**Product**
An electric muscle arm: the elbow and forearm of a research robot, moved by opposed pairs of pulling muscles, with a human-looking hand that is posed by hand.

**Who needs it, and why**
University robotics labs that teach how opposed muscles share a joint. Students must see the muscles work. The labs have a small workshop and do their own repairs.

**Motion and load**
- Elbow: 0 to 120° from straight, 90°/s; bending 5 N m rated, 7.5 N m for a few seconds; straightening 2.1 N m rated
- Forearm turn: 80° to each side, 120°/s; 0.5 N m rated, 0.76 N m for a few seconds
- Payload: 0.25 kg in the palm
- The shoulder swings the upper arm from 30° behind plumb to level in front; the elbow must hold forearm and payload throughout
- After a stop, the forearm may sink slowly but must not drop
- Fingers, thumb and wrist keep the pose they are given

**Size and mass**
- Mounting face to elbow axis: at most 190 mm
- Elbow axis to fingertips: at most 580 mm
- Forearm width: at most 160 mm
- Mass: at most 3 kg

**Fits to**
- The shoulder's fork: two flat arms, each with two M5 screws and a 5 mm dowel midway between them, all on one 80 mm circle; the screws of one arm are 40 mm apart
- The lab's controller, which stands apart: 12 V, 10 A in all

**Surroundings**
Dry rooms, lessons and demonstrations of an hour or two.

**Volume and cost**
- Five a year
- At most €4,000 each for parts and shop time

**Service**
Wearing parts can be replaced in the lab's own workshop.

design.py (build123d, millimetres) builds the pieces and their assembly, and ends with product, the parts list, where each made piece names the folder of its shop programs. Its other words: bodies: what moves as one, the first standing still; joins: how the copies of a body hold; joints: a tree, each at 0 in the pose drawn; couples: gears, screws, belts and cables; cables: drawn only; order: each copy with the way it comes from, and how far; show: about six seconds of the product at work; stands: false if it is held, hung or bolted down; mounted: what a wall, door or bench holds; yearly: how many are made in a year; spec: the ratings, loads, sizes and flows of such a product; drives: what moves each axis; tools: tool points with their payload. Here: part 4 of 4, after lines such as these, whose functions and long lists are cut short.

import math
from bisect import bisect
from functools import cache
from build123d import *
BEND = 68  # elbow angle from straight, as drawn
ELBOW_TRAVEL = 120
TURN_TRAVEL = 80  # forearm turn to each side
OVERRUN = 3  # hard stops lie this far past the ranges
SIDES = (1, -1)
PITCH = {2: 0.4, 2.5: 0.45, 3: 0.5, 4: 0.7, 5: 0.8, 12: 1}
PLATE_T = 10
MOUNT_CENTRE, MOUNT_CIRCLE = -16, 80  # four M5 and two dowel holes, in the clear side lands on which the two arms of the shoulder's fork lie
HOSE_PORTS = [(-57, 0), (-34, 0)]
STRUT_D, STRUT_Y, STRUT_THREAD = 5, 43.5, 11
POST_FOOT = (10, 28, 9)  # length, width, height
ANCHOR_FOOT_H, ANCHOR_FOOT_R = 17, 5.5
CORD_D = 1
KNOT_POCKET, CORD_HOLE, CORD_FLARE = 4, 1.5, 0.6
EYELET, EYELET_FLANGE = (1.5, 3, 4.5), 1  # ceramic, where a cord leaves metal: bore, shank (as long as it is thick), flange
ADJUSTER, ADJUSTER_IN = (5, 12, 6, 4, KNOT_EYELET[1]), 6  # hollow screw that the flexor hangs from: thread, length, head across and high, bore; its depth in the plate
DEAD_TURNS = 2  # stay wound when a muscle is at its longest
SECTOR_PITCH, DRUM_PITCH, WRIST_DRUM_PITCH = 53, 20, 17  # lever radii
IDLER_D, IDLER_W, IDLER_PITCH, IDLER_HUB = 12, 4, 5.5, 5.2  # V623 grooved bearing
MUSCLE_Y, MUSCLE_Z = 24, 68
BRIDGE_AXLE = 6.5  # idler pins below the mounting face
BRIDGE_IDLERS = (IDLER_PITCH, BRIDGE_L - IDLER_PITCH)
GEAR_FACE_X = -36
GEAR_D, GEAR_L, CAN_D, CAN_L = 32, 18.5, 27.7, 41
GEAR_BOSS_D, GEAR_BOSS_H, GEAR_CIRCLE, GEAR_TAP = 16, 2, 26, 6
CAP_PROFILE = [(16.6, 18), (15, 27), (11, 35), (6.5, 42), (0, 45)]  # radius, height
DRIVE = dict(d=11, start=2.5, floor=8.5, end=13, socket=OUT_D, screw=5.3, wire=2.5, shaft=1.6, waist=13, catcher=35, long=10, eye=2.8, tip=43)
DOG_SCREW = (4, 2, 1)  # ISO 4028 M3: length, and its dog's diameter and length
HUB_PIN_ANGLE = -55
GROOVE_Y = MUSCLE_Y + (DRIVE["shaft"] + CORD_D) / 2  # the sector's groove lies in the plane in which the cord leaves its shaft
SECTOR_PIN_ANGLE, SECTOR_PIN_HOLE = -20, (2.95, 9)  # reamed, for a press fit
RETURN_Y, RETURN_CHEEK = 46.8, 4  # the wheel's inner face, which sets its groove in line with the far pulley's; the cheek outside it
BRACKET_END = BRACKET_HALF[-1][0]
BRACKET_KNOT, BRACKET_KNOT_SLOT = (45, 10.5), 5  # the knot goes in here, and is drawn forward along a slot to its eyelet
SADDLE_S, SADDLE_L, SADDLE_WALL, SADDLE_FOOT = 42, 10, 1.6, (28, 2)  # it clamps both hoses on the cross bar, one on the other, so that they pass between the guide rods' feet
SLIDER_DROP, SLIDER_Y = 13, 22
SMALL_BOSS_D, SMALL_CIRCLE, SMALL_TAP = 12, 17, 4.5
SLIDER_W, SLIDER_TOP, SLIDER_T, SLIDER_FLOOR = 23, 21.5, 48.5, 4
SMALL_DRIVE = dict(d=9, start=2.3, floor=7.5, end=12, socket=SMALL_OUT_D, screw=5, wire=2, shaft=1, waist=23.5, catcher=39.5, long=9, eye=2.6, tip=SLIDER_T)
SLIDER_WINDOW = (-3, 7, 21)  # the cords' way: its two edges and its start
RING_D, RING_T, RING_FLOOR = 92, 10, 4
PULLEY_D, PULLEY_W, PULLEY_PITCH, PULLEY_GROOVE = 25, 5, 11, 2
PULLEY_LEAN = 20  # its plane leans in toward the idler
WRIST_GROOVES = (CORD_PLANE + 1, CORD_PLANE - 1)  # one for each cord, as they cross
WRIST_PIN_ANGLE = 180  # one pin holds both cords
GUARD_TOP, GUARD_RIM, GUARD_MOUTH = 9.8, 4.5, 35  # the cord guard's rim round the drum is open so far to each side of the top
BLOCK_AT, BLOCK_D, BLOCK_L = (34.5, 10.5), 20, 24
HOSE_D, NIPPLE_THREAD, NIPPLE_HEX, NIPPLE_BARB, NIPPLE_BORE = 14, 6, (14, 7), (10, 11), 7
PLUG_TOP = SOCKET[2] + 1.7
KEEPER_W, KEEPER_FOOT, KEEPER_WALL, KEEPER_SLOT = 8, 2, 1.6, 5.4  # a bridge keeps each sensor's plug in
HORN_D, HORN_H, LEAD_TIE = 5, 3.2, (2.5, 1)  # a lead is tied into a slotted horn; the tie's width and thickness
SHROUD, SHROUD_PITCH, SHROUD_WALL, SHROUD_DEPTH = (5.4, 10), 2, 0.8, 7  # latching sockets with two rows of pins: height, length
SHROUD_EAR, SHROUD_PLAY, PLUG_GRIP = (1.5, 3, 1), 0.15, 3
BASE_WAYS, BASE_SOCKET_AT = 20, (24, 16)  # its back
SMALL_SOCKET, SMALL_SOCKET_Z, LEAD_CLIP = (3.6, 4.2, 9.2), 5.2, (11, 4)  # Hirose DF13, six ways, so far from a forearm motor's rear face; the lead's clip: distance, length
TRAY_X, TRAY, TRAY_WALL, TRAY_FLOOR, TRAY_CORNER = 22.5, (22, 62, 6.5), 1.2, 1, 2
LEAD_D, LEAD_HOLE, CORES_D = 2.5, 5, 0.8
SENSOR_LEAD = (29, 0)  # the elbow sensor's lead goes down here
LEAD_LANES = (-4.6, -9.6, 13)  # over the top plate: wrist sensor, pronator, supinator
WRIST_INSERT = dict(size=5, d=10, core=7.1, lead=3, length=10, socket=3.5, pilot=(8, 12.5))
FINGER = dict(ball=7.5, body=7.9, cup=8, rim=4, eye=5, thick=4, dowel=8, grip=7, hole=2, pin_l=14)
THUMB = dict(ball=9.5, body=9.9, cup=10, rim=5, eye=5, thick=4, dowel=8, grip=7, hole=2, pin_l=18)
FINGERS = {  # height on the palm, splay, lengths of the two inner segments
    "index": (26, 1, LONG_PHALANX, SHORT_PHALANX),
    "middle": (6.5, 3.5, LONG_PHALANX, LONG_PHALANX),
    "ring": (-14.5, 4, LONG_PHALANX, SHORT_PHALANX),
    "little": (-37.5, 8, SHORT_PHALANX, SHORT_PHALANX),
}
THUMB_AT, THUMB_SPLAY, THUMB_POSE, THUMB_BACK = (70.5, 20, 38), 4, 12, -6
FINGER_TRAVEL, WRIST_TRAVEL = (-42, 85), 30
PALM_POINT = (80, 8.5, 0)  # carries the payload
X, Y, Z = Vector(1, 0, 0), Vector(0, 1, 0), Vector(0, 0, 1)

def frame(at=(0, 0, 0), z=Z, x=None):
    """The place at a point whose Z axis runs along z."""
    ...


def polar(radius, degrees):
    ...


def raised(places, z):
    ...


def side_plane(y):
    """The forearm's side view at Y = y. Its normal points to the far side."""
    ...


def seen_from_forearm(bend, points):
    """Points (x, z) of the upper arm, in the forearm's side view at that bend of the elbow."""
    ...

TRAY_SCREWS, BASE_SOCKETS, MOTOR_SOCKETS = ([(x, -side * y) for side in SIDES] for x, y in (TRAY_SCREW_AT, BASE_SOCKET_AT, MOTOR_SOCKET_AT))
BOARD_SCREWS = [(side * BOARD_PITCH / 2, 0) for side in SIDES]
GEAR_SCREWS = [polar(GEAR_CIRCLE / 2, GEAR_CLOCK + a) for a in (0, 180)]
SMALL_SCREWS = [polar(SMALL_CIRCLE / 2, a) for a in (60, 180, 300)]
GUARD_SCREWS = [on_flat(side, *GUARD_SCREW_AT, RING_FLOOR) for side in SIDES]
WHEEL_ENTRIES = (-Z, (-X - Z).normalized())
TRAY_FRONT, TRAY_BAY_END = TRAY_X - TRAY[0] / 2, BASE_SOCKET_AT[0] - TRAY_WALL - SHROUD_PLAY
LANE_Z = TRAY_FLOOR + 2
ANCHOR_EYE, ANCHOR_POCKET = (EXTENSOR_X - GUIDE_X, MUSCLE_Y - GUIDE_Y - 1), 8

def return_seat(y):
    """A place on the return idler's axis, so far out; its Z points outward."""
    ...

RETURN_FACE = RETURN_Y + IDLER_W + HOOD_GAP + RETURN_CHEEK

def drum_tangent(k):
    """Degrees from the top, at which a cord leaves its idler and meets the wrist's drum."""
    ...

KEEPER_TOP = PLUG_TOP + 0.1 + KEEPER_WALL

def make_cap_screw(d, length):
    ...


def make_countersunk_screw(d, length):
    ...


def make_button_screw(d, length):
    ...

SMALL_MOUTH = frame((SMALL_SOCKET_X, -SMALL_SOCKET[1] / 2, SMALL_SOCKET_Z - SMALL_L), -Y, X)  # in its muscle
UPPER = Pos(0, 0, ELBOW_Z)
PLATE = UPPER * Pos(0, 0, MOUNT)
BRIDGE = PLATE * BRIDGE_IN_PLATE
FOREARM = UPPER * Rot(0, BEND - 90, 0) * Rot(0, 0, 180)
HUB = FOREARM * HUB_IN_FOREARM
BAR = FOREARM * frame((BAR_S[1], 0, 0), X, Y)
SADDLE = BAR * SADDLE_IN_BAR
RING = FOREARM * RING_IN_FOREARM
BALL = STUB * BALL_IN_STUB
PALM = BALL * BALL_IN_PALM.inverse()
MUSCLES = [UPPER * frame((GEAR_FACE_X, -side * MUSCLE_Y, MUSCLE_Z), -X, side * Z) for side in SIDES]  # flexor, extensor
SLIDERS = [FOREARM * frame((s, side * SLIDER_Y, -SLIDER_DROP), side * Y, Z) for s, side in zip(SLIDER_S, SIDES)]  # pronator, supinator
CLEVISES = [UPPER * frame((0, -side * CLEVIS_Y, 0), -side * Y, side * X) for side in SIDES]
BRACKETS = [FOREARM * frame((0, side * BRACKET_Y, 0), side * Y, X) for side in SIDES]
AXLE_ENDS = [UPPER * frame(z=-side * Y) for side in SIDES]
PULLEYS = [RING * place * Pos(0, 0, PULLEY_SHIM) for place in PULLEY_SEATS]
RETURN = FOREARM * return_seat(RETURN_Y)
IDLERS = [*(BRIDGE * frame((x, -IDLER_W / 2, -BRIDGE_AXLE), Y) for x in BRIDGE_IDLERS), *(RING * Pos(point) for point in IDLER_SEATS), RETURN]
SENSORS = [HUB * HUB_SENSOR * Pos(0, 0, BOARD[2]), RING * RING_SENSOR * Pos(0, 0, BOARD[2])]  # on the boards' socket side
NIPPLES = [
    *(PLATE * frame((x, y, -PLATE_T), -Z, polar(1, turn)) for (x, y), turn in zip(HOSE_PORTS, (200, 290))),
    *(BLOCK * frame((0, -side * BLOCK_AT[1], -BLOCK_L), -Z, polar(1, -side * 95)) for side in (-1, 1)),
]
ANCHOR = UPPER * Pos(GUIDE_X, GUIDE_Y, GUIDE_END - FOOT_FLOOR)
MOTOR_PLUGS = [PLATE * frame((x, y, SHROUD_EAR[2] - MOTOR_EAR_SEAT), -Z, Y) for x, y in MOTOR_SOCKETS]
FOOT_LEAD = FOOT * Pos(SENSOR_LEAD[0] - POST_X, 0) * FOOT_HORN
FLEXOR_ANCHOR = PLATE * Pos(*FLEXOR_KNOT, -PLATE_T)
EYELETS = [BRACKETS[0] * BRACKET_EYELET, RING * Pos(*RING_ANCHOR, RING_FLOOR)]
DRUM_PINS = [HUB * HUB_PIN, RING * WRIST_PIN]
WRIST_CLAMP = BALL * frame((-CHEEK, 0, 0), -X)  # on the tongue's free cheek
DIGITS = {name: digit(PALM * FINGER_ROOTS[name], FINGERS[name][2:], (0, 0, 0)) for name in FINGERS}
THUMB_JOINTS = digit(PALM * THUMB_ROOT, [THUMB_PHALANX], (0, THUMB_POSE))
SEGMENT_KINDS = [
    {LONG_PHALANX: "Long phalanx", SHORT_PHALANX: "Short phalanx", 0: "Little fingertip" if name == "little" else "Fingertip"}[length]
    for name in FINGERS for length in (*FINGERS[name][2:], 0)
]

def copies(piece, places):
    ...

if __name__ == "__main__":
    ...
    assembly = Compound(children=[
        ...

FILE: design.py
        *copies(make_button_screw(4, 12), raised(PULLEYS, PULLEY_W)),  # Pulley screw
        *copies(make_button_screw(3, 8), raised(IDLERS[2:4], IDLER_W)),  # Idler screw
        FOREARM * return_seat(RETURN_FACE) * make_button_screw(3, 25),  # Return idler screw-1
        *copies(make_countersunk_screw(3, 12), [RING * Pos(point.X, point.Y, GUARD_TOP) for point in GUARD_SCREWS]),  # Guard screw
        *copies(make_cap_screw(2, 6), [place * Pos(x, y, KEEPER_FOOT) for place in SENSORS for x, y in BOARD_SCREWS]),  # Board screw
    ])


# The product


def names(piece, *numbers):
    return [f"{piece}-{k}" for k in numbers]


def up_to(piece, count):
    return names(piece, *range(1, count + 1))


def at(place, *point):
    return [round(v, 3) for v in (place * Pos(*(point or (0, 0, 0)))).position]


def way(place, direction=Z):
    return [round(v, 5) for v in (place * Pos(direction)).position - place.position]


def made(material, finish, *pieces, **more):
    return {name: {"folder": name.lower().replace(" ", "_"), "material": material, "finish": finish, **more} for name in pieces}


def thread(d, start, end, male=False):
    return {"male": male, "d": d, "pitch": PITCH[d], "from": list(start), "to": list(end)}


def wood_insert(size, d, lead, length, socket, grams, **_):
    return {"bought": f"screw-in sleeve for hardwood, M{size} inside, {d} x {length}", "finish": "zinc steel", "material": "zinc alloy", "grams": grams,
            "threads": [thread(size, (0, 0, -length), (0, 0, -socket)), {"male": True, "d": d, "pitch": -lead, "from": [0, 0, 0], "to": [0, 0, -length]}]}


ALUMINIUM, STAINLESS, WOOD = "aluminium 6061-T6", "stainless steel 303", "beech"
CORD, LEAD, GREY_LEAD, BRAID = "light grey fabric", "black rubber", "grey rubber", "#5f6866 fabric"
ELBOW_MOTORS = {
    "Flexor": "planetary gear motor 32 mm, 12 V 2.5 A, 27:1, 300 rpm, 0.32 N m, with encoder and six-core lead",
    "Extensor": "planetary gear motor 32 mm, 12 V 2.5 A, 35:1, 230 rpm, 0.41 N m, with encoder and six-core lead",
}
FOREARM_MOTOR = "planetary gear motor 22 mm, 12 V 1 A, 27:1, 280 rpm, 0.1 N m, with encoder and DF13 socket"
IDLER = "V623 grooved ball bearing 3 x 12 x 4"
ELBOW_MUSCLES, FOREARM_MUSCLES = ("flexor", "extensor"), ("pronator", "supinator")

PIECES = {
    **made(ALUMINIUM, "aluminium", "Top plate", "Motor flange", "Elbow hub", "Cross bar", "Wrist ring", "Hose block", "Wrist pulley", "Wrist spindle", "Bearing spacer", "Groove keeper"),
    **made("aluminium 5052-H32", "aluminium", "Stop plate"),
    **made("stainless steel 304", "stainless steel", "Front strut", "Rear strut", threads=[thread(STRUT_D, (0, 0, 0), (0, 0, STRUT_THREAD), male=True)]),
    **made("stainless steel 304", "stainless steel", "Clevis", "Guide rod", "Rear post", "Cord tube", "Side rod", "Inner rod", "Upper rod"),
    **made(STAINLESS, "stainless steel", "Elbow axle", "Axle sleeve", "Coupling", "Small coupling", "Cord catcher", "Small cord catcher"),
    **made("spring steel", "steel", "Winding shaft", "Small winding shaft"),
    **made("phosphor bronze", "bronze", "Tip bush", "Small tip bush"),
    **made("brass C360", "bronze", "Rod bracket"),
    **made("PA12", "white plastic", "Muscle cap", "Slider", "Sector plate", "Far plate", "Post foot", "Anchor foot"),
    **made("PA12", "black plastic", "Idler bridge", "Connector tray", "Tray lid", "Tail guide", "Small tail guide", "Cord guard", "Plug keeper", "Hose saddle"),
    **made("leather", "black fabric", "Cuff"),
    **made("FR4", "green plastic", "Angle sensor board"),
    **made(WOOD, "oak", "Wrist stub", "Wrist tongue", "Wrist ball", "Palm", "Finger tongue", "Long phalanx", "Short phalanx", "Fingertip", "Little fingertip", "Thumb tongue", "Thumb phalanx", "Thumb tip"),
    **{f"{name} gearhead": {"bought": motor, "finish": "black paint", "material": "steel", "grams": 70, "threads": [thread(3, (x, y, 0), (x, y, -GEAR_TAP)) for x, y in GEAR_SCREWS]} for name, motor in ELBOW_MOTORS.items()},
    **{f"{name} motor": {"bought": motor, "finish": "#66747a paint", "material": "steel", "grams": 85} for name, motor in ELBOW_MOTORS.items()},
    **{f"{name} motor shaft": {"bought": motor, "finish": "steel", "material": "steel", "grams": 3} for name, motor in ELBOW_MOTORS.items()},
    "Forearm gearhead": {"bought": FOREARM_MOTOR, "finish": "black paint", "material": "steel", "grams": 27, "threads": [thread(2, (x, y, 0), (x, y, -SMALL_TAP)) for x, y in SMALL_SCREWS]},
    "Forearm motor": {"bought": FOREARM_MOTOR, "finish": "#66747a paint", "material": "steel", "grams": 48},
    "Forearm motor shaft": {"bought": FOREARM_MOTOR, "finish": "steel", "material": "steel", "grams": 1},
    "Forearm motor socket": {"bought": FOREARM_MOTOR, "finish": "black plastic", "material": "PA6", "grams": 0.3},
    "Forearm motor plug": {"bought": "Hirose DF13 plug, 6 ways, keyed, 2.5 A contacts for 0.14 mm2", "finish": "black plastic", "material": "PA6", "grams": 0.2},
    "Slide bush": {"bought": "wrapped composite bush 6 x 8 x 6", "finish": "steel", "material": "steel", "grams": 1},
    **{f"{name} bearing {ring} ring": {"bought": f"BEARING {size}"} for name, size in (("Elbow", 696), ("Pulley", 624), ("Wrist", 6801)) for ring in ("inner", "outer")},
    "Idler hub": {"bought": IDLER, "finish": "steel", "material": "steel", "grams": 0.4},
    "Idler wheel": {"bought": IDLER, "finish": "steel", "material": "steel", "grams": 1.6},
    "Idler insert": {"bought": "INSERT M3x6"},
    "Shaft set screw": {"bought": "set screw with dog point ISO 4028 M3 x 4, 45H", "finish": "blackened steel", "material": "steel", "grams": 0.13, "threads": [thread(3, (0, 0, 0), (0, 0, DOG_SCREW[2] - DOG_SCREW[0]), male=True)]},
    "Pulley shim": {"bought": "shim ring 4 x 8 x 0.5, steel, DIN 988", "finish": "steel", "material": "steel", "grams": 0.15},
    "Axle shim": {"bought": "shim ring 6 x 12 x 0.25, steel, DIN 988", "finish": "steel", "material": "steel", "grams": 0.16},
    "Wave washer": {"bought": "wave spring washer 6.2 x 12 x 0.15, free height 0.45, 22 N at height 0.25", "finish": "blackened steel", "material": "spring steel", "grams": 0.1, "flexible": True},
    "Spindle circlip": {"bought": "shaft circlip DIN 471 12 x 1, groove 11.5 x 1.1", "finish": "blackened steel", "material": "spring steel", "grams": 0.5, "flexible": True},
    "Elbow magnet": {"bought": "ring magnet 12 x 8 x 4, magnetised across, neodymium", "finish": "nickel", "material": "neodymium", "grams": 1.9},
    "Wrist magnet": {"bought": "disc magnet 6 x 2.5, magnetised across, neodymium", "finish": "nickel", "material": "neodymium", "grams": 0.5},
    "Cord adjuster": {"bought": "hollow cable adjuster M5 x 12, bore 2, with a rounded mouth", "finish": "nickel", "material": "brass", "grams": 2.6, "threads": [thread(ADJUSTER[0], (0, 0, 0), (0, 0, -ADJUSTER[1]), male=True)]},
    "Cord eyelet": {"bought": "ceramic thread guide, flanged, bore 1.5, shank 3", "finish": "white plastic", "material": "ceramic", "grams": 0.1},
    "Knot eyelet": {"bought": "ceramic thread guide, flanged, bore 1.1, shank 2", "finish": "white plastic", "material": "ceramic", "grams": 0.05},
    **{name: {"bought": "silicone sleeve 10 x 12, 5 long", "finish": "black rubber", "material": "silicone", "grams": 0.2} for name in ("Lead guard", "Port guard")},
    "Lead tie": {"bought": "cable tie 2.5 x 100, cut short", "finish": "black plastic", "material": "PA6", "grams": 0.1, "flexible": True},
    "Cuff tie": {"bought": "cable tie 3.6 x 370, cut short", "finish": "black plastic", "material": "PA6", "grams": 1.5, "flexible": True},
    "Hose nipple": {"bought": "hose nipple M12 x 1 for 10 mm bore", "finish": "aluminium", "material": "aluminium", "grams": 4, "threads": [thread(12, (0, 0, 0), (0, 0, -NIPPLE_THREAD), male=True)]},
    # A hose is one length: its two ends are pieces, and what lies between them is a cable
    "Hose end": {"bought": "corrugated conduit 10 x 14 in an expanding braid, the end on the barb", "finish": BRAID, "material": "TPE", "grams": 1},
    "Hose clamp": {"bought": "mini hose clamp 13 to 15 mm", "finish": "zinc steel", "material": "steel", "grams": 4},
    "Base socket": {"bought": "shrouded crimp socket 2 x 10 ways, 2 mm pitch, keyed, with latch and ears, 2 A pins", "finish": "black plastic", "material": "PA6", "grams": 1.6},
    "Elbow motor socket": {"bought": "shrouded crimp socket 2 x 4 ways, 2 mm pitch, keyed, with latch and ears, 2 A pins", "finish": "black plastic", "material": "PA6", "grams": 0.7},
    "Elbow motor plug": {"bought": "crimp plug 2 x 4 ways, 2 mm pitch, keyed, with latch, 2 A contacts", "finish": "black plastic", "material": "PA6", "grams": 0.5},
    "Sensor socket": {"bought": "JST SH socket, 6 ways, keyed", "finish": "white plastic", "material": "PA6", "grams": 0.1},
    "Sensor plug": {"bought": "JST SH plug, 6 ways, keyed", "finish": "white plastic", "material": "PA6", "grams": 0.1},
    "Wrist insert": wood_insert(**WRIST_INSERT, grams=1),
    "Wrist sleeve": {"bought": "aluminium round spacer M5 x 10, plain, outside 10", "finish": "aluminium", "material": "aluminium", "grams": 1.5},
    "Wrist spring washer": {"bought": "spring lock washer M5, DIN 127 B, 5.1 x 9.2 x 1.2", "finish": "zinc steel", "material": "spring steel", "grams": 0.36},
    **{name: {"bought": f"slotted spring pin ISO 13337 2 x {joint['pin_l']}, light duty", "finish": "blackened steel", "material": "spring steel", "grams": 0.009 * joint["pin_l"], "flexible": True}
       for name, joint in (("Finger pin", FINGER), ("Thumb pin", THUMB))},
    **{name: {"bought": size, "finish": "zinc steel"} for name, size in {
        "Nut": "ISO4032 M5", "Thin nut": "ISO4035 M5", "Idler pin": "ISO2338 3x10", "Drum pin": "ISO2338 2x6", "Sector pin": "ISO2338 3x8", "Wrist clamp screw": "ISO4762 M5x30",
        "Guide screw": "ISO10642 M4x12", "Axle screw": "ISO10642 M4x12", "Ring screw": "ISO10642 M4x12", "Post screw": "ISO10642 M3x10", "Block screw": "ISO10642 M3x10", "Bridge screw": "ISO10642 M3x6",
        "Tray screw": "ISO10642 M3x16", "Guard screw": "ISO10642 M3x12",
        "Carriage stop screw": "ISO7380 M4x12", "Pulley screw": "ISO7380 M4x12", "Idler screw": "ISO7380 M3x8", "Saddle screw": "ISO7380 M3x8", "Return idler screw": "ISO7380 M3x25", "Thread-locked rod screw": "ISO7380 M3x6",
        "Wrist stop screw": "ISO4762 M5x20", "Cap screw": "ISO4762 M3x16", "Bar screw": "ISO4762 M3x12", "Truss screw": "ISO4762 M3x12", "Bracket screw": "ISO4762 M2.5x16", "Slider screw": "ISO4762 M2x8", "Board screw": "ISO4762 M2x6", "Tube screw": "ISO4762 M2x4",
        "Coupling set screw": "ISO4026 M3x3", "Side rod set screw": "ISO4026 M3x4", "Spacer set screw": "ISO4026 M3x4", "Stub screw": "WOOD 3x25",
    }.items()},
}

# Every joint of the wooden hand: its name, the body before it, its tongue, pin and segment, and where the segment stands
SEGMENT_COPIES = [f"{kind}-{SEGMENT_KINDS[:k + 1].count(kind)}" for k, kind in enumerate(SEGMENT_KINDS)]
PARTS_OF_A_FINGER = ("root", "middle", "tip")
HAND_JOINTS = [
    *((f"{finger} {part}", f"{finger} {PARTS_OF_A_FINGER[j - 1]}" if j else "palm", f"Finger tongue-{3 * i + j + 1}", f"Finger pin-{3 * i + j + 1}", SEGMENT_COPIES[3 * i + j], DIGITS[finger][j][1])
      for i, finger in enumerate(FINGERS) for j, part in enumerate(PARTS_OF_A_FINGER)),
    ("thumb root", "palm", "Thumb tongue-1", "Thumb pin-1", "Thumb phalanx-1", THUMB_JOINTS[0][1]),
    ("thumb tip", "thumb root", "Thumb tongue-2", "Thumb pin-2", "Thumb tip-1", THUMB_JOINTS[1][1]),
]
CARRIER = {"palm": "Palm-1", **{name: piece for name, _, _, _, piece, _ in HAND_JOINTS}}
SEGMENT_PLACES = {name: place for name, *_, place in HAND_JOINTS}
IDLER_NAMES = ("front bridge idler", "rear bridge idler", "near ring idler", "far ring idler", "return idler")
PULLEY_NAMES = ("near pulley", "far pulley")

BODIES = {
    "upper arm": ["Top plate-1"],
    "forearm": [
        "Elbow hub-1", "Sector plate-1", "Far plate-1", "Cross bar-1", "Wrist ring-1", "Hose block-1", "Idler insert-1", "Bearing spacer-1", "Spacer set screw-1", "Wrist stop screw-1", "Nut-5", "Cuff-1", "Cuff tie-1",
        "Cord guard-1", "Return idler screw-1", "Drum pin-1", "Sector pin-1", "Hose saddle-1", *up_to("Saddle screw", 2),
        *(copy for piece in ("Elbow bearing outer ring", "Cord eyelet", "Lead guard", "Rod bracket", "Side rod", "Inner rod", "Upper rod", "Pulley bearing inner ring", "Pulley shim", "Pulley screw", "Angle sensor board", "Sensor socket",
                             "Sensor plug", "Plug keeper", "Lead tie", "Idler screw", "Guard screw", "Wrist bearing outer ring", "Thread-locked rod screw", "Side rod set screw", "Block screw") for copy in up_to(piece, 2)),
        *(copy for piece in ("Bar screw", "Truss screw", "Ring screw", "Board screw") for copy in up_to(piece, 4)),
        *up_to("Bracket screw", 8), *names("Idler hub", 3, 4, 5), *names("Hose nipple", 3, 4), *names("Hose end", 3, 4), *names("Hose clamp", 3, 4),
    ],
    "wrist": ["Wrist spindle-1", "Drum pin-2", "Spindle circlip-1", "Wrist magnet-1", "Stop plate-1", "Wrist stub-1", "Wrist tongue-1", *up_to("Stub screw", 3), *up_to("Wrist bearing inner ring", 2)],
    "palm": ["Palm-1", "Wrist ball-1", "Wrist insert-1", "Wrist sleeve-1", "Wrist spring washer-1", "Wrist clamp screw-1"],
    **{name: [piece, pin] for name, _, _, pin, piece, _ in HAND_JOINTS},
    **{name: [f"Idler wheel-{k}"] for k, name in enumerate(IDLER_NAMES, 1)},
    **{name: [f"Wrist pulley-{k}", f"Pulley bearing outer ring-{k}"] for k, name in enumerate(PULLEY_NAMES, 1)},
}
JOINS = [
    *([f"{strut} strut-{k}", f"Clevis-{k}", "solder"] for strut in ("Front", "Rear") for k in (1, 2)),  # hard silver solder, by torch
    *([f"{piece}-{k}", f"{base}-{k}", how] for k in (1, 2) for piece, base, how in (
        ("Winding shaft", "Coupling", "glue"), ("Small winding shaft", "Small coupling", "glue"), ("Tip bush", "Muscle cap", "glue"), ("Small tip bush", "Slider", "glue"),
        ("Small tail guide", "Forearm motor", "glue"), ("Pulley bearing outer ring", "Wrist pulley", "glue"), ("Idler hub", "Idler pin", "press"),
        ("Sensor socket", "Angle sensor board", "solder"), ("Lead tie", "Plug keeper", "clamp"),
        ("Sensor plug", "Sensor socket", "press"), ("Elbow motor plug", "Elbow motor socket", "press"), ("Forearm motor plug", "Forearm motor socket", "press"))),  # the plugs' latches aren't drawn
    *([f"{piece}-{k}", base, how] for k in (1, 2) for piece, base, how in (
        ("Elbow bearing outer ring", "Elbow hub-1", "press"), ("Wrist bearing inner ring", "Wrist spindle-1", "press"), ("Port guard", "Top plate-1", "glue"), ("Lead guard", "Hose block-1", "glue"))),
    ["Cord eyelet-1", "Rod bracket-1", "glue"], ["Cord eyelet-2", "Wrist ring-1", "glue"], ["Lead tie-3", "Post foot-1", "clamp"],
    *([f"Slide bush-{2 * k + j}", holder, "glue"] for k, holder in enumerate((*up_to("Muscle cap", 2), *up_to("Slider", 2))) for j in (1, 2)),
    *([f"Hose end-{k}", f"{piece}-{k}", how] for k in range(1, 5) for piece, how in (("Hose nipple", "press"), ("Hose clamp", "clamp"))),
    *([f"Tail guide-{k}", f"{name} motor-1", "glue"] for k, name in enumerate(ELBOW_MOTORS, 1)),
    ["Knot eyelet-1", "Cord adjuster-1", "glue"], ["Knot eyelet-2", "Anchor foot-1", "glue"],
    ["Drum pin-1", "Elbow hub-1", "glue"], ["Drum pin-2", "Wrist spindle-1", "glue"], ["Sector pin-1", "Sector plate-1", "press"],
    ["Idler insert-1", "Far plate-1", "press"],  # its knurl is melted in
    ["Cuff-1", "Wrist ring-1", "clamp"], ["Cuff tie-1", "Cuff-1", "clamp"],
    ["Elbow magnet-1", "Elbow axle-1", "glue"], ["Wrist magnet-1", "Wrist spindle-1", "glue"], ["Wrist tongue-1", "Wrist stub-1", "glue"], ["Wrist ball-1", "Palm-1", "glue"],
]
ELBOW_RANGE, TURN_RANGE = [-BEND, ELBOW_TRAVEL - BEND], [-TURN_TRAVEL, TURN_TRAVEL]


def hinge(name, on, place, axis=Z, moves=None, **more):
    return {"name": name, "type": "hinge", "on": on, "moves": moves or name, "at": at(place), "axis": way(place, axis), **more}


def by_cord(follows, drive, ratio):
    return {"follows": follows, "drive": drive, "ratio": round(ratio, 4), "cable": True}


JOINTS = [
    hinge("elbow", "upper arm", UPPER, Y, "forearm", range=ELBOW_RANGE),
    hinge("forearm turn", "forearm", RING, -Z, "wrist", range=TURN_RANGE),
    hinge("wrist bend", "wrist", BALL, X, "palm", range=[-WRIST_TRAVEL, WRIST_TRAVEL], holds_by=["Wrist sleeve-1", "Wrist tongue-1"]),  # 300 N of the screw hold 1.2 N m
    *(hinge(name, "upper arm" if "bridge" in name else "forearm", place * Pos(0, 0, IDLER_W / 2)) for name, place in zip(IDLER_NAMES, IDLERS)),
    *(hinge(name, "forearm", place * Pos(0, 0, PULLEY_W / 2)) for name, place in zip(PULLEY_NAMES, PULLEYS)),
]
COUPLES = []
for name, before, tongue_copy, pin, piece, place in HAND_JOINTS:
    BODIES[before].append(tongue_copy)
    JOINS += [[tongue_copy, CARRIER[before], "glue"], [pin, piece, "press"]]
    posed = THUMB_POSE if name == "thumb tip" else 0
    first = {"after": {"thumb root": FINGER_TRAVEL[1]}} if name.startswith("index") else {}  # the thumb lies in the index finger's way
    back = THUMB_BACK if name == "thumb root" else FINGER_TRAVEL[0]
    JOINTS.append(hinge(name, before, place, -X, range=[back - posed, FINGER_TRAVEL[1] - posed], holds_by=[pin, tongue_copy], **first))


def helix(size):
    """Slope of the cord's two halves, side by side on a winding shaft."""
    return math.asin(2 * CORD_D / math.pi / (size["shaft"] + CORD_D))


def cord_ratio(lever, size):
    """Turns of a winding shaft to one of its joint. Both halves of the cord wind on."""
    return lever * math.cos(helix(size)) / (size["shaft"] + CORD_D)


def add_muscle(name, on, drive, travel, lever, size, pulls, place, slides, carriage, shaft):
    """The motor travels half of the stroke. The ratios are taken as steady, though a cord's slant takes up to a tenth off them at the ends of a range"""
    BODIES[f"{name} carriage"], BODIES[f"{name} shaft"] = carriage, shaft
    rate = math.radians(lever / 2)
    JOINTS.append({"name": f"{name} travel", "type": "slide", "on": on, "moves": f"{name} carriage", "at": at(place), "axis": slides, "range": [round(rate * v, 2) for v in travel]})
    JOINTS.append(hinge(f"{name} shaft", f"{name} carriage", place))
    COUPLES.append(by_cord(f"{name} travel", drive, rate))
    COUPLES.append(by_cord(f"{name} shaft", drive, pulls * cord_ratio(lever, size)))


for k, (name, lever, pulls) in enumerate(zip(ELBOW_MUSCLES, (SECTOR_PITCH, DRUM_PITCH), SIDES), 1):
    add_muscle(
        name, "upper arm", "elbow", ELBOW_RANGE, lever, DRIVE, pulls, MUSCLES[k - 1], way(UPPER),
        [*(f"{piece}-{k}" for piece in ("Muscle cap", "Motor flange", "Tail guide", "Tip bush")), *names("Slide bush", 2 * k - 1, 2 * k), *names("Cap screw", 2 * k - 1, 2 * k),
         f"{name.capitalize()} gearhead-1", f"{name.capitalize()} motor-1"],
        [*(f"{piece}-{k}" for piece in ("Winding shaft", "Coupling", "Cord catcher", "Coupling set screw")), *names("Shaft set screw", 2 * k - 1, 2 * k), f"{name.capitalize()} motor shaft-1"])
for k, (name, pulls) in enumerate(zip(FOREARM_MUSCLES, SIDES), 1):
    add_muscle(
        name, "forearm", "forearm turn", TURN_RANGE, WRIST_DRUM_PITCH, SMALL_DRIVE, pulls, SLIDERS[k - 1], way(FOREARM, -X),
        [*(f"{piece}-{k}" for piece in ("Slider", "Forearm gearhead", "Forearm motor", "Forearm motor socket", "Forearm motor plug", "Small tail guide", "Small tip bush")),
         *names("Slide bush", 2 * k + 3, 2 * k + 4), *names("Slider screw", 3 * k - 2, 3 * k - 1, 3 * k)],
        [*(f"{piece}-{k}" for piece in ("Small winding shaft", "Small coupling", "Small cord catcher", "Forearm motor shaft")), f"Coupling set screw-{k + 2}", *names("Shaft set screw", 2 * k + 3, 2 * k + 4)])


# Cords, hoses and leads


def on(body, place, *points):
    return [[body, at(place, *point)] for point in points]


def around(body, place, radius, start, end, z=0):
    """A cord's way round a wheel."""
    count = math.ceil(abs(end - start) / 20)
    return on(body, place, *[(*polar(radius, start + (end - start) * k / count), z) for k in range(count + 1)])


def cable(d, finish, *runs):
    return {"d": d, "finish": finish, "through": [point for run in runs for point in run]}


def wound(name, k, side, along, leaves):
    """One half of a muscle's cord, from its shaft to the window that it leaves by."""
    if name in ELBOW_MUSCLES:
        beside = side * (DRIVE["shaft"] + CORD_D) / 2
        return on(f"{name} shaft", MUSCLES[k], (0, beside, along)) + on(f"{name} carriage", MUSCLES[k], (leaves * CAP_PROFILE[1][0], beside, along))
    beside = side * (SMALL_DRIVE["shaft"] + CORD_D) / 2
    return on(f"{name} shaft", SLIDERS[k], (beside, 0, along)) + on(f"{name} carriage", SLIDERS[k], (beside, leaves * SLIDER_W / 2, along))


def winding_at(size, lever, degrees):
    """Where the cord runs onto its shaft, with the joint so many degrees from the stop at which the muscle is longest.
    At its shortest, each muscle still has bare waist for 10 mm of cord or more: that takes up the cords' stretch."""
    return size["catcher"] - CORD_D / 2 - (DEAD_TURNS + cord_ratio(lever, size) * degrees / 360) * 2 * CORD_D / math.cos(helix(size))


def to_wrist_drum(k):
    """From a wrist pulley over its idler to the far side of the drum."""
    side, z, leaves = SIDES[k], WRIST_GROOVES[k], drum_tangent(k)
    return [
        *around("forearm", PULLEYS[k], PULLEY_PITCH, side * 90, 0, PULLEY_W / 2),
        *around("forearm", IDLERS[2 + k], IDLER_PITCH, side * (PULLEY_LEAN - 90), side * leaves, IDLER_W / 2),
        *around("forearm", RING, WRIST_DRUM_PITCH, side * leaves, side * (WRIST_PIN_ANGLE - TURN_TRAVEL), z),
        *around("wrist", RING, WRIST_DRUM_PITCH, side * (WRIST_PIN_ANGLE - TURN_TRAVEL + 20), side * WRIST_PIN_ANGLE, z),
    ]


FLEXOR_AT, EXTENSOR_AT = winding_at(DRIVE, SECTOR_PITCH, BEND + OVERRUN), winding_at(DRIVE, DRUM_PITCH, ELBOW_TRAVEL + OVERRUN - BEND)
SMALL_AT = winding_at(SMALL_DRIVE, WRIST_DRUM_PITCH, TURN_TRAVEL + OVERRUN)
SECTOR_GROOVE = FOREARM * Location(side_plane(GROOVE_Y))
FLEXOR_SHAFT = Vector(seen_from_forearm(BEND, [(GEAR_FACE_X - FLEXOR_AT, MUSCLE_Z)])[0])
SECTOR_TANGENT = math.degrees(math.atan2(FLEXOR_SHAFT.Y, FLEXOR_SHAFT.X) - math.acos(SECTOR_PITCH / FLEXOR_SHAFT.length))
BRIDGE_SIDE = [place * Pos(0, 0, IDLER_W / 2) for place in (BRIDGE * frame((x, IDLER_W / 2, -BRIDGE_AXLE), -Y, X) for x in BRIDGE_IDLERS)]
IN_SADDLE = [on("forearm", SADDLE, *[(along, 0, (k + 0.5) * HOSE_D) for along in (-SADDLE_L / 2, SADDLE_L / 2)]) for k in (0, 1)]  # the front hose lies under the rear one
HOSE_WAYS = [
    [*on("upper arm", UPPER, (-55, 2.5, 127.5), (-49, 7, 111), (-38.5, 2.5, 91), (-22, -0.5, 75), (-6.5, 2, 54.5)),
     *on("forearm", FOREARM, (-2.5, -23, 38), (15.5, -21, 30), (24.5, -8, 22.5)), *IN_SADDLE[0],
     *on("forearm", FOREARM, (68.5, 2, 20), (85, 2.5, 21), (105, -0.5, 23.5), (130, -9, 26), (157, -11, 30))],
    [*on("upper arm", UPPER, (-34, -3.5, 127.5), (-30.5, -5.5, 112), (-21, -0.5, 96), (-7.5, 0.5, 81.5), (7, 2.5, 68.5), (7.5, 1.5, 47)),
     *on("forearm", FOREARM, (1.5, 15, 34.5), (17, 12, 34), (26, 4.5, 34.5)), *IN_SADDLE[1],
     *on("forearm", FOREARM, (64, -1.5, 34.5), (83.5, -0.5, 35), (109, 6.5, 38), (124, 16, 36), (147, 17, 31), (157, 13, 30.5))],
]
ELBOW_SENSOR_LOOP = [  # 82 mm between the two horns: its slack for the full bend lies in a sideways bow
    (29.5, 0.5, 9), (32.5, 3, 4.5), (36, 9, 0.5), (38, 14, -5), (40.5, 14, -12.5), (41, 9, -18.5), (39.5, 1.5, -20), (35, -5, -18.5), (28, -9, -18.5), (22, -10, -18.5),
]
WRIST_SENSOR_WAY = [(188, -12.5, 13), (176.5, -12, 13.5), (168, -7, 7), (170, -2.5, -1), (175, -0.5, -4.5)]
PRONATOR_WAY = [(186, -7, 13), (170, -3, 16), (136, 0.5, 18), (117.5, 1.5, 12.5), (103.5, 2, 5), (93.5, 1, -1), (77, -9.5, -6), (79, -20, -3.5), (86.5, -25, -1)]
SUPINATOR_WAY = [(179.5, -1.5, 12), (173, 0, 14), (169, 8, 15.5), (172, 21, 7), (168.5, 24.5, 1.5)]
SOCKET_BACK = BASE_SOCKET_AT[0]  # where the cores go in
LEAD_BOW, PORT_BOW, BOW_X = 9, 8, 22  # radii of a lead's bends; the plane that an elbow motor's lead hangs in


def hose(k):
    """It is 325 mm long between the barbs. From the top barb to the saddle the front one has 189 mm, the rear one 185: those bows draw nearly straight at the straightening stop, and never stretch."""
    ends = [(0, 0, NIPPLE_HEX[1] + NIPPLE_BARB[1] - back) for back in (2, 0)]
    return cable(HOSE_D, BRAID, on("upper arm", NIPPLES[k], *ends), HOSE_WAYS[k], on("forearm", NIPPLES[2 + k], *ends[::-1]))


def through_hose(k, aside, lane):
    """From a base socket over the top plate, down a hose, and back out of the hose block. It is as long as the hose, and lies loose in it."""
    x, y = HOSE_PORTS[k][0], -aside
    port = SIDES[k] * BLOCK_AT[1] + y
    return [
        *on("upper arm", PLATE, *[(along, lane, LANE_Z) for along in (SOCKET_BACK, TRAY_FRONT + TRAY_WALL, TRAY_FRONT, x + 34)]),
        *around("upper arm", PLATE * frame((x + PORT_BOW, y, LANE_Z - PORT_BOW), -Y, X), PORT_BOW, 90, 180),
        *on("upper arm", PLATE, (x, y, -PLATE_T - 18)),
        *HOSE_WAYS[k],
        *on("forearm", RING, (BLOCK_AT[0], port, -BLOCK_L - 18), (BLOCK_AT[0], port, -BLOCK_L)),
        *around("forearm", RING * frame((BLOCK_AT[0] - 7.5, port, -13), -Y, X), 7.5, 0, 180),
    ]


def elbow_lead(k):
    """It hangs from its plug in two bows, which straighten as the carriage sinks."""
    carriage, side = f"{ELBOW_MUSCLES[k]} carriage", SIDES[k]
    y, top = -side * MUSCLE_Y, -SHROUD[1] - PLUG_GRIP - 2
    arcs = (("upper arm", 0, 200, 270), ("upper arm", 2, 90, -90), ("upper arm", 4, 90, 150), (carriage, 4, 190, 270), (carriage, 6, 90, -90), (carriage, 8, 90, 160))  # body, drop in radii, from, to
    bows = [around(body, PLATE * frame((BOW_X, y - side * LEAD_BOW, top - drop * LEAD_BOW), -side * X, -side * Y), LEAD_BOW, start, end)[1:] for body, drop, start, end in arcs]
    plug = on("upper arm", MOTOR_PLUGS[k], (0, 0, SHROUD[1] + PLUG_GRIP), (0, 0, -top))
    return cable(LEAD_D, LEAD, plug, *bows, on(carriage, UPPER, (BOW_X, y, MUSCLE_Z + CAN_D / 2)))


def to_small_motor(k):
    """Through the tail guide's clip into the motor's plug."""
    away, long = LEAD_CLIP[0] - SMALL_SOCKET[1] / 2, LEAD_CLIP[1]
    return on(f"{FOREARM_MUSCLES[k]} carriage", SLIDERS[k] * SMALL_MOUTH, (0, 0, away + long), (0, 0, away), (0, 0, 2))


def to_sensor(k):
    """Through the keeper's horn into the board's plug."""
    return on("forearm", SENSORS[k], (0, 0, KEEPER_TOP + HORN_H), (0, 0, PLUG_TOP))


def cores(start, *way_round):
    """The six cores that come up through the top plate, on to their contacts. They are drawn as one"""
    return cable(CORES_D, GREY_LEAD, on("upper arm", PLATE, (*start, 0), *[(x, y, LANE_Z) for x, y in way_round]))

# Electrics. The controller stands in a cabinet of its own, with a 10 A fuse, and plugs into the two base sockets.
# Its stop button drops the relay of the 12 V rail, which then shorts the windings, so that the forearm sinks slowly.
# It limits each motor's heat by its current over time, and at each start winds in the slack cords, at low current, before it moves a joint.
# The motors take 2.5 A and 1 A at their rated torque; their peak currents are allowed for five seconds.
#   12 V, 10 A from the controller's supply: four H-bridges with current sensing, 5 A each
#   3.3 V, 0.2 A from the controller's regulator: the four motor encoders and the two angle sensor boards
#   flexor and extensor: bridges 1 and 2 (3.4 and 2.6 A peak, two 2 A contacts a pole), encoder inputs 1 and 2; six-core leads, plugged in under the top plate
#   pronator: bridge 3 (1.2 A peak; 2 A pins at the base, 2.5 A contacts at the motor), encoder input 3; six-core lead through the front hose
#   supinator: bridge 4 (1.2 A peak, contacts likewise), encoder input 4; six-core lead through the rear hose
#   elbow angle sensor: SPI, select 1; six-core lead between the rear posts, with a loop behind the elbow
#   wrist angle sensor: SPI, select 2; six-core lead through the front hose
#   near socket: flexor, pronator, wrist sensor; far socket: extensor, supinator, elbow sensor; twenty ways each
#   There are no brakes or fans. Motor cores are 0.25 mm2 (4 A) at the elbow and 0.14 mm2 (2 A) in the forearm, the others 0.05 mm2.
CABLES = [  # each cord is one length, listed as its two halves; their turns on the shaft, their eyes and their knots aren't drawn
    cable(CORD_D, CORD, on("upper arm", FLEXOR_ANCHOR, (0, 0, ADJUSTER_IN), (0, 0, ADJUSTER_IN - ADJUSTER[1] - ADJUSTER[3])), wound("flexor", 0, 1, FLEXOR_AT, 1)[::-1]),
    cable(CORD_D, CORD, wound("flexor", 0, -1, FLEXOR_AT, -1), on("upper arm", SECTOR_GROOVE, (*polar(SECTOR_PITCH, SECTOR_TANGENT), 0)), around("forearm", SECTOR_GROOVE, SECTOR_PITCH + 0.2, 0, SECTOR_PIN_ANGLE)),
    cable(CORD_D, CORD, on("upper arm", ANCHOR, (*ANCHOR_EYE, ANCHOR_POCKET), (*ANCHOR_EYE, ANCHOR_FOOT_H)), wound("extensor", 1, 1, EXTENSOR_AT, 1)[::-1]),
    cable(CORD_D, CORD, wound("extensor", 1, -1, EXTENSOR_AT, -1), around("upper arm", BRIDGE_SIDE[0], IDLER_PITCH, 180, 90), around("upper arm", BRIDGE_SIDE[1], IDLER_PITCH, 90, 0),
          around("upper arm", HUB, DRUM_PITCH, -90 - BEND, -80 - BEND), around("forearm", HUB, DRUM_PITCH, HUB_PIN_ANGLE - 45, HUB_PIN_ANGLE)),
    cable(CORD_D, CORD, on("forearm", EYELETS[0], (0, 0, BRACKET_KNOT[0] + BRACKET_KNOT_SLOT + KNOT_POCKET / 2 - BRACKET_END), (0, 0, EYELET_FLANGE)), wound("pronator", 0, 1, SMALL_AT, -1)[::-1]),
    cable(CORD_D, CORD, wound("pronator", 0, -1, SMALL_AT, 1), to_wrist_drum(0)),
    cable(CORD_D, CORD, on("forearm", EYELETS[1], (0, 0, EYELET_FLANGE), (0, 0, -RING_FLOOR)), wound("supinator", 1, 1, SMALL_AT, -1)[::-1]),
    cable(CORD_D, CORD, wound("supinator", 1, -1, SMALL_AT, 1), around("forearm", RETURN, IDLER_PITCH, 270, 90, IDLER_W / 2),
          on("supinator carriage", SLIDERS[1], (SLIDER_WINDOW[1] - 2.5, 0, RETURN_Y + IDLER_W / 2 - SLIDER_Y)), to_wrist_drum(1)),
    hose(0),
    hose(1),
    elbow_lead(0),
    elbow_lead(1),
    cable(LEAD_D, LEAD, on("upper arm", PLATE, (*SENSOR_LEAD, 0), (*SENSOR_LEAD, -PLATE_T)), on("upper arm", FOOT_LEAD, (0, 0, POST_FOOT[2] + HORN_H), (0, 0, 0)),
          on("upper arm", UPPER, *ELBOW_SENSOR_LOOP[:-1]), on("forearm", UPPER, ELBOW_SENSOR_LOOP[-1]), on("forearm", SENSORS[0], (0, 0, KEEPER_TOP + HORN_H + 2.5)), to_sensor(0)),
    cable(LEAD_D, LEAD, through_hose(0, -1.3, LEAD_LANES[0]), on("forearm", FOREARM, *WRIST_SENSOR_WAY), to_sensor(1)),
    cable(LEAD_D, GREY_LEAD, through_hose(0, 1.3, LEAD_LANES[1]), on("forearm", FOREARM, *PRONATOR_WAY[:-3]), on("pronator carriage", FOREARM, *PRONATOR_WAY[-3:]), to_small_motor(0)),
    cable(LEAD_D, LEAD, through_hose(1, 0, LEAD_LANES[2]), on("forearm", FOREARM, *SUPINATOR_WAY[:-2]), on("supinator carriage", FOREARM, *SUPINATOR_WAY[-2:]), to_small_motor(1)),
    *(cores((x, y), (x + 1, y), (SOCKET_BACK, y)) for x, y in MOTOR_SOCKETS),
    cores(SENSOR_LEAD, (26, 0), (22, 0), (20, 3), (21, 6.5), (SOCKET_BACK, 7)),
]


# Order of assembly. The harness is made on the bench and laid into the tray; its four small plugs go onto their contacts once the leads are through.
# Each cord's eye is spliced on the bench and caught by its pin as that goes in. The plain end is drawn under its hoods, through its catcher to the middle, and knotted,
# the forearm's before the cuff goes on. The adjuster then sets the flexor's carriage. Last, a drop of epoxy soaks the braid in each catcher's eye and fills both its mouths:
# that plug holds the cord's middle while one half hangs slack. The hose saddle is screwed down once the hoses are drawn in, with the arm straight.
# The four bent rods are screwed tight to the cross bar with their free ends in the wrist ring, which serves as their gauge.


def put(what, place=None, direction=Z, travel=25):
    what = [what] if isinstance(what, str) else what
    return {"put": what} if place is None else {"put": what, "from": way(place, direction), "travel": travel}


def group(name, steps, *placing):
    """What is built aside, and then put in as one."""
    return [{"group": name, "steps": steps}, put("@" + name, *placing)]


def tied(what):
    return {"put": [what], "in_place": "tied"}


def bearing(name, k):
    return [f"{name} bearing inner ring-{k}", f"{name} bearing outer ring-{k}"]


def idler(k):
    return [f"Idler hub-{k}", f"Idler wheel-{k}"]


def elbow_muscle(k):
    name, place = ELBOW_MUSCLES[k - 1], MUSCLES[k - 1]
    return group(name, [
        put([f"{name.capitalize()} {piece}-1" for piece in ("gearhead", "motor", "motor shaft")]),
        put(f"Coupling-{k}", place), put(f"Winding shaft-{k}", place), put(f"Cord catcher-{k}", place),
        put([f"Coupling set screw-{k}", *names("Shaft set screw", 2 * k - 1, 2 * k)], place, X), put(f"Motor flange-{k}", place, Z, 45),
        *group(f"{name} cap", [put(f"Muscle cap-{k}"), put(f"Tip bush-{k}", place, -Z, 45), put(f"Slide bush-{2 * k - 1}", place, X), put(f"Slide bush-{2 * k}", place, -X)], place, Z, 45),
        put(names("Cap screw", 2 * k - 1, 2 * k), place, Z, 50), put(f"Tail guide-{k}", place, -Z),
    ], UPPER, -Z, 80)


def forearm_muscle(k):
    name, place = FOREARM_MUSCLES[k - 1], SLIDERS[k - 1]
    return group(name, [
        put([f"Forearm gearhead-{k}", f"Forearm motor-{k}", f"Forearm motor shaft-{k}", f"Forearm motor socket-{k}"]),
        put(f"Small coupling-{k}", place), put(f"Small winding shaft-{k}", place), put(f"Small cord catcher-{k}", place),
        put([f"Coupling set screw-{k + 2}", *names("Shaft set screw", 2 * k + 3, 2 * k + 4)], place, X),
        *group(f"{name} slider", [put(f"Slider-{k}"), put(f"Slide bush-{2 * k + 3}", place, Y), put(f"Slide bush-{2 * k + 4}", place, -Y)], place, Z, 52),
        put(names("Slider screw", 3 * k - 2, 3 * k - 1, 3 * k), place, Z, 56), put(f"Small tip bush-{k}", place), put(f"Small tail guide-{k}", place, -Z),
        {"put": [f"Forearm motor plug-{k}"], "path": [way(place, -4 * Y), way(place, 15 * X)]},
    ], FOREARM, X, 120)


def sensor(k):
    place = SENSORS[k - 1]
    return [
        *group(f"sensor {k}", [put(f"Angle sensor board-{k}"), put(f"Sensor socket-{k}", place)], place),
        put(f"Sensor plug-{k}", place), put(f"Plug keeper-{k}", place), put(names("Board screw", 2 * k - 1, 2 * k), place), tied(f"Lead tie-{k}"),
    ]


def side_of_forearm(k):
    place = BRACKETS[k - 1]
    return [
        put(names("Bar screw", 2 * k - 1, 2 * k), place),
        *group(f"bracket {k}", [put(f"Rod bracket-{k}"), put(f"Side rod-{k}", place, X, 30), put(f"Thread-locked rod screw-{k}", place, -Z), *[put("Cord eyelet-1", place, X)] * (k == 1)], place),
        put(names("Bracket screw", *range(4 * k - 3, 4 * k + 1)), place),
    ]


def side_frame(k):
    place = CLEVISES[k - 1]
    return [
        put(("Axle shim-1", "Wave washer-1")[k - 1], place),
        *group(f"side frame {k}", [put(f"Clevis-{k}"), put([f"Front strut-{k}", f"Rear strut-{k}"], UPPER, Z, 12), put(names("Thin nut", 3 - k, 5 - k), UPPER)], place),
        put(f"Axle screw-{k}", place),
    ]


def build_digit(joints):
    steps = []
    for _, before, tongue_copy, pin, piece, place in joints:
        steps += [put(tongue_copy) if before == "palm" else put(tongue_copy, SEGMENT_PLACES[before]), put(piece, place), put(pin, place, X)]
    return group(joints[0][0].split()[0], steps, joints[0][-1])


HUB_STEPS = [
    put("Elbow axle-1"), put("Elbow magnet-1", UPPER, -Y, 40), put("Elbow hub-1", UPPER, Y, 80), put("Drum pin-1", DRUM_PINS[0], Z, 40),
    *(step for k, place in enumerate(AXLE_ENDS, 1) for step in (put(bearing("Elbow", k), place), put(f"Axle sleeve-{k}", place))),
    *sensor(1),
]
RING_STEPS = [
    put("Wrist ring-1"), put("Cord eyelet-2", RING),
    *group("hose block", [put("Hose block-1"), put(up_to("Lead guard", 2), RING, -X), put(names("Hose nipple", 3, 4), RING, -Z), put(names("Hose end", 3, 4), RING, -Z), put(names("Hose clamp", 3, 4), RING, -Z)], RING, -Z), put(up_to("Block screw", 2), RING),
    *(step for k, place in enumerate(PULLEYS, 1) for step in (
        put(f"Pulley shim-{k}", place), *group(PULLEY_NAMES[k - 1], [put(f"Wrist pulley-{k}"), put(bearing("Pulley", k), place)], place), put(f"Pulley screw-{k}", place))),
    *sensor(2),
]
SPINDLE_STEPS = [
    put("Wrist spindle-1"), put("Drum pin-2", RING, -Z), put("Wrist magnet-1", RING, -Z), put("Stop plate-1", RING),
    *group("stub", [put("Wrist stub-1"), put("Wrist tongue-1", BALL, Z, 30)], RING), put(up_to("Stub screw", 3), RING, -Z, 45),
    put(bearing("Wrist", 1), RING, -Z), put("Bearing spacer-1", RING, -Z), put(bearing("Wrist", 2), RING, -Z), put("Spindle circlip-1", RING, -Z),
]
FOREARM_STEPS = [
    *HUB_STEPS,
    *group("far plate", [put("Far plate-1"), put("Idler insert-1", UPPER, -Y), put(idler(5), FOREARM, X), put("Return idler screw-1", UPPER, Y)], UPPER, Y, 40),
    *group("truss", [put("Cross bar-1"), put(up_to("Inner rod", 2), BAR, Z, 10), put(up_to("Upper rod", 2), BAR, Z, 10), put(up_to("Truss screw", 4), BAR, -Z)], UPPER, -Y),
    put("Hose saddle-1", SADDLE), put(up_to("Saddle screw", 2), SADDLE),
    *side_of_forearm(2),
    *group("sector", [put("Sector plate-1"), put("Sector pin-1", UPPER, Y)], UPPER, -Y, 35),
    *side_of_forearm(1), *forearm_muscle(1), *forearm_muscle(2),
    *group("ring", RING_STEPS, FOREARM, X, 45), put(up_to("Ring screw", 4), FOREARM, X), put(up_to("Side rod set screw", 2), RING, -X),
    put(idler(3), RING), put(idler(4), RING), put(up_to("Idler screw", 2), RING), put("Cord guard-1", RING), put(up_to("Guard screw", 2), RING),
    *group("spindle", SPINDLE_STEPS, RING, Z, 30), put("Spacer set screw-1", RING, -X),
    *group("wrist stop", [put("Wrist stop screw-1"), put("Nut-5", RING)], RING, -Z), put("Cuff-1", RING, Z, 120), tied("Cuff tie-1"),
    *side_frame(1), *side_frame(2),
]
ORDER = [
    put("Top plate-1"),
    *group("bridge", [put("Idler bridge-1"), *(put(idler(k), BRIDGE, entry) for k, entry in enumerate(WHEEL_ENTRIES, 1)), put(up_to("Idler pin", 2), BRIDGE, Y)], UPPER), put(up_to("Bridge screw", 2), UPPER),
    *group("adjuster", [put("Cord adjuster-1"), put("Thin nut-5", UPPER), put("Knot eyelet-1", UPPER)], UPPER, -Z),
    put(up_to("Hose nipple", 2), UPPER, -Z), put(up_to("Hose end", 2), UPPER, -Z), put(up_to("Hose clamp", 2), UPPER, -Z), put(up_to("Port guard", 2), UPPER),
    put([*up_to("Guide rod", 2), *up_to("Rear post", 2)], UPPER, -Z), put([*up_to("Guide screw", 2), *up_to("Post screw", 2)], UPPER),
    put(up_to("Elbow motor socket", 2), UPPER), put("Connector tray-1", UPPER), put(up_to("Base socket", 2), UPPER), put("Tray lid-1", UPPER), put(up_to("Tray screw", 2), UPPER),
    *elbow_muscle(1), *elbow_muscle(2), put(up_to("Elbow motor plug", 2), UPPER, -Z),
    *group("anchor", [put("Anchor foot-1"), put("Knot eyelet-2", UPPER, -Z)], UPPER, -Z), put("Guide screw-3", UPPER, -Z),
    {"group": "forearm", "steps": FOREARM_STEPS}, {"put": ["@forearm"], "path": [[0, 0, -13], [-130, 0, 0]]}, put(up_to("Nut", 4), UPPER),
    {"put": ["Groove keeper-1"], "path": [[0, 0, -2], [-25, 0, 0], [-50, 0, 45], [0, -80, 0]]}, put("Carriage stop screw-1", UPPER, -Z),
    {"group": "foot", "steps": [put("Post foot-1"), put("Cord tube-1", UPPER)]}, {"put": ["@foot"], "path": [[0, 0, -6.4], [50, 0, 0]]}, put(names("Post screw", 3, 4), UPPER, -Z), put("Tube screw-1", UPPER, -Y), tied("Lead tie-3"),
    *group("hand", [put("Palm-1"), put("Wrist ball-1", PALM, -X), put("Wrist insert-1", WRIST_CLAMP, Z, 40), *(step for k in range(0, len(HAND_JOINTS), 3) for step in build_digit(HAND_JOINTS[k:k + 3]))], BALL, Z, 40),
    put("Wrist sleeve-1", WRIST_CLAMP), put("Wrist spring washer-1", WRIST_CLAMP), put("Wrist clamp screw-1", WRIST_CLAMP, Z, 45),
]

product = {
    "name": "Cord-muscle robot arm",
    "yearly": 5,
    "pieces": PIECES,
    "bodies": BODIES,
    "joins": JOINS,
    "joints": JOINTS,
    "couples": COUPLES,
    # Gear motor torque x cord ratio x 0.9 for the cord and the bushes: 0.32 x 19.8 at the elbow, 0.1 x 8.1 at the wrist.
    # At their peak currents the motors give 0.435 and 0.12 N m: 7.7 N m at the elbow, 0.87 at the wrist.
    # Each axis has a second, opposed muscle, which pays out meanwhile. One muscle an axis is listed
    # The supinator is as strong as the pronator. The elbow is rated for each direction: bending 5 N m (7.5 peak), straightening 2.1 N m (2.9 peak).
    # Permitted poses: the upper arm hangs plumb, or a shoulder swings it, about a level axis parallel to the elbow's, from 30 degrees behind plumb to level in front.
    # Within these the forearm and its payload never bend the elbow with more than 2 N m.
    "drives": [
        {"joint": "elbow", "by": ["Flexor gearhead-1", "Flexor motor shaft-1"], "rated": 5, "peak": 7.5, "speed": 90, "brake": False},
        {"joint": "forearm turn", "by": ["Forearm gearhead-1", "Forearm motor shaft-1"], "rated": 0.5, "peak": 0.76, "speed": 120, "brake": False},
    ],
    "tools": [{"on": "Palm-1", "at": at(PALM, *PALM_POINT), "payload_kg": 0.25}],
    "cables": CABLES,
    "order": ORDER,
    "show": [
        {"move": {"forearm turn": -TURN_TRAVEL}, "seconds": 1},
        {"move": {"elbow": ELBOW_RANGE[1]}, "seconds": 1.2},
        {"move": {"forearm turn": TURN_TRAVEL}, "seconds": 1.8},
        {"move": {"elbow": 0}, "seconds": 1.2},
        {"move": {"forearm turn": 0}, "seconds": 1},
    ],
    "spec": {
        "grams": 2100,
        "volts": 12,
        "mates": [["Top plate-1", f"PCD {MOUNT_CIRCLE}"]],
        "work": [  # what the elbow pushes with in each direction, N mm: bending, beyond the 2.5 N m that the level forearm weighs; straightening
            {"drive": f"{name} shaft", "by": "motor", "out": "elbow", "travel": ELBOW_TRAVEL, "newtons": torque, "rated": rated} for name, torque, rated in zip(ELBOW_MUSCLES, (2500, 2100), (320, 410))
        ],
    },
    "stands": False,
    "mounted": ["Top plate-1"],
}
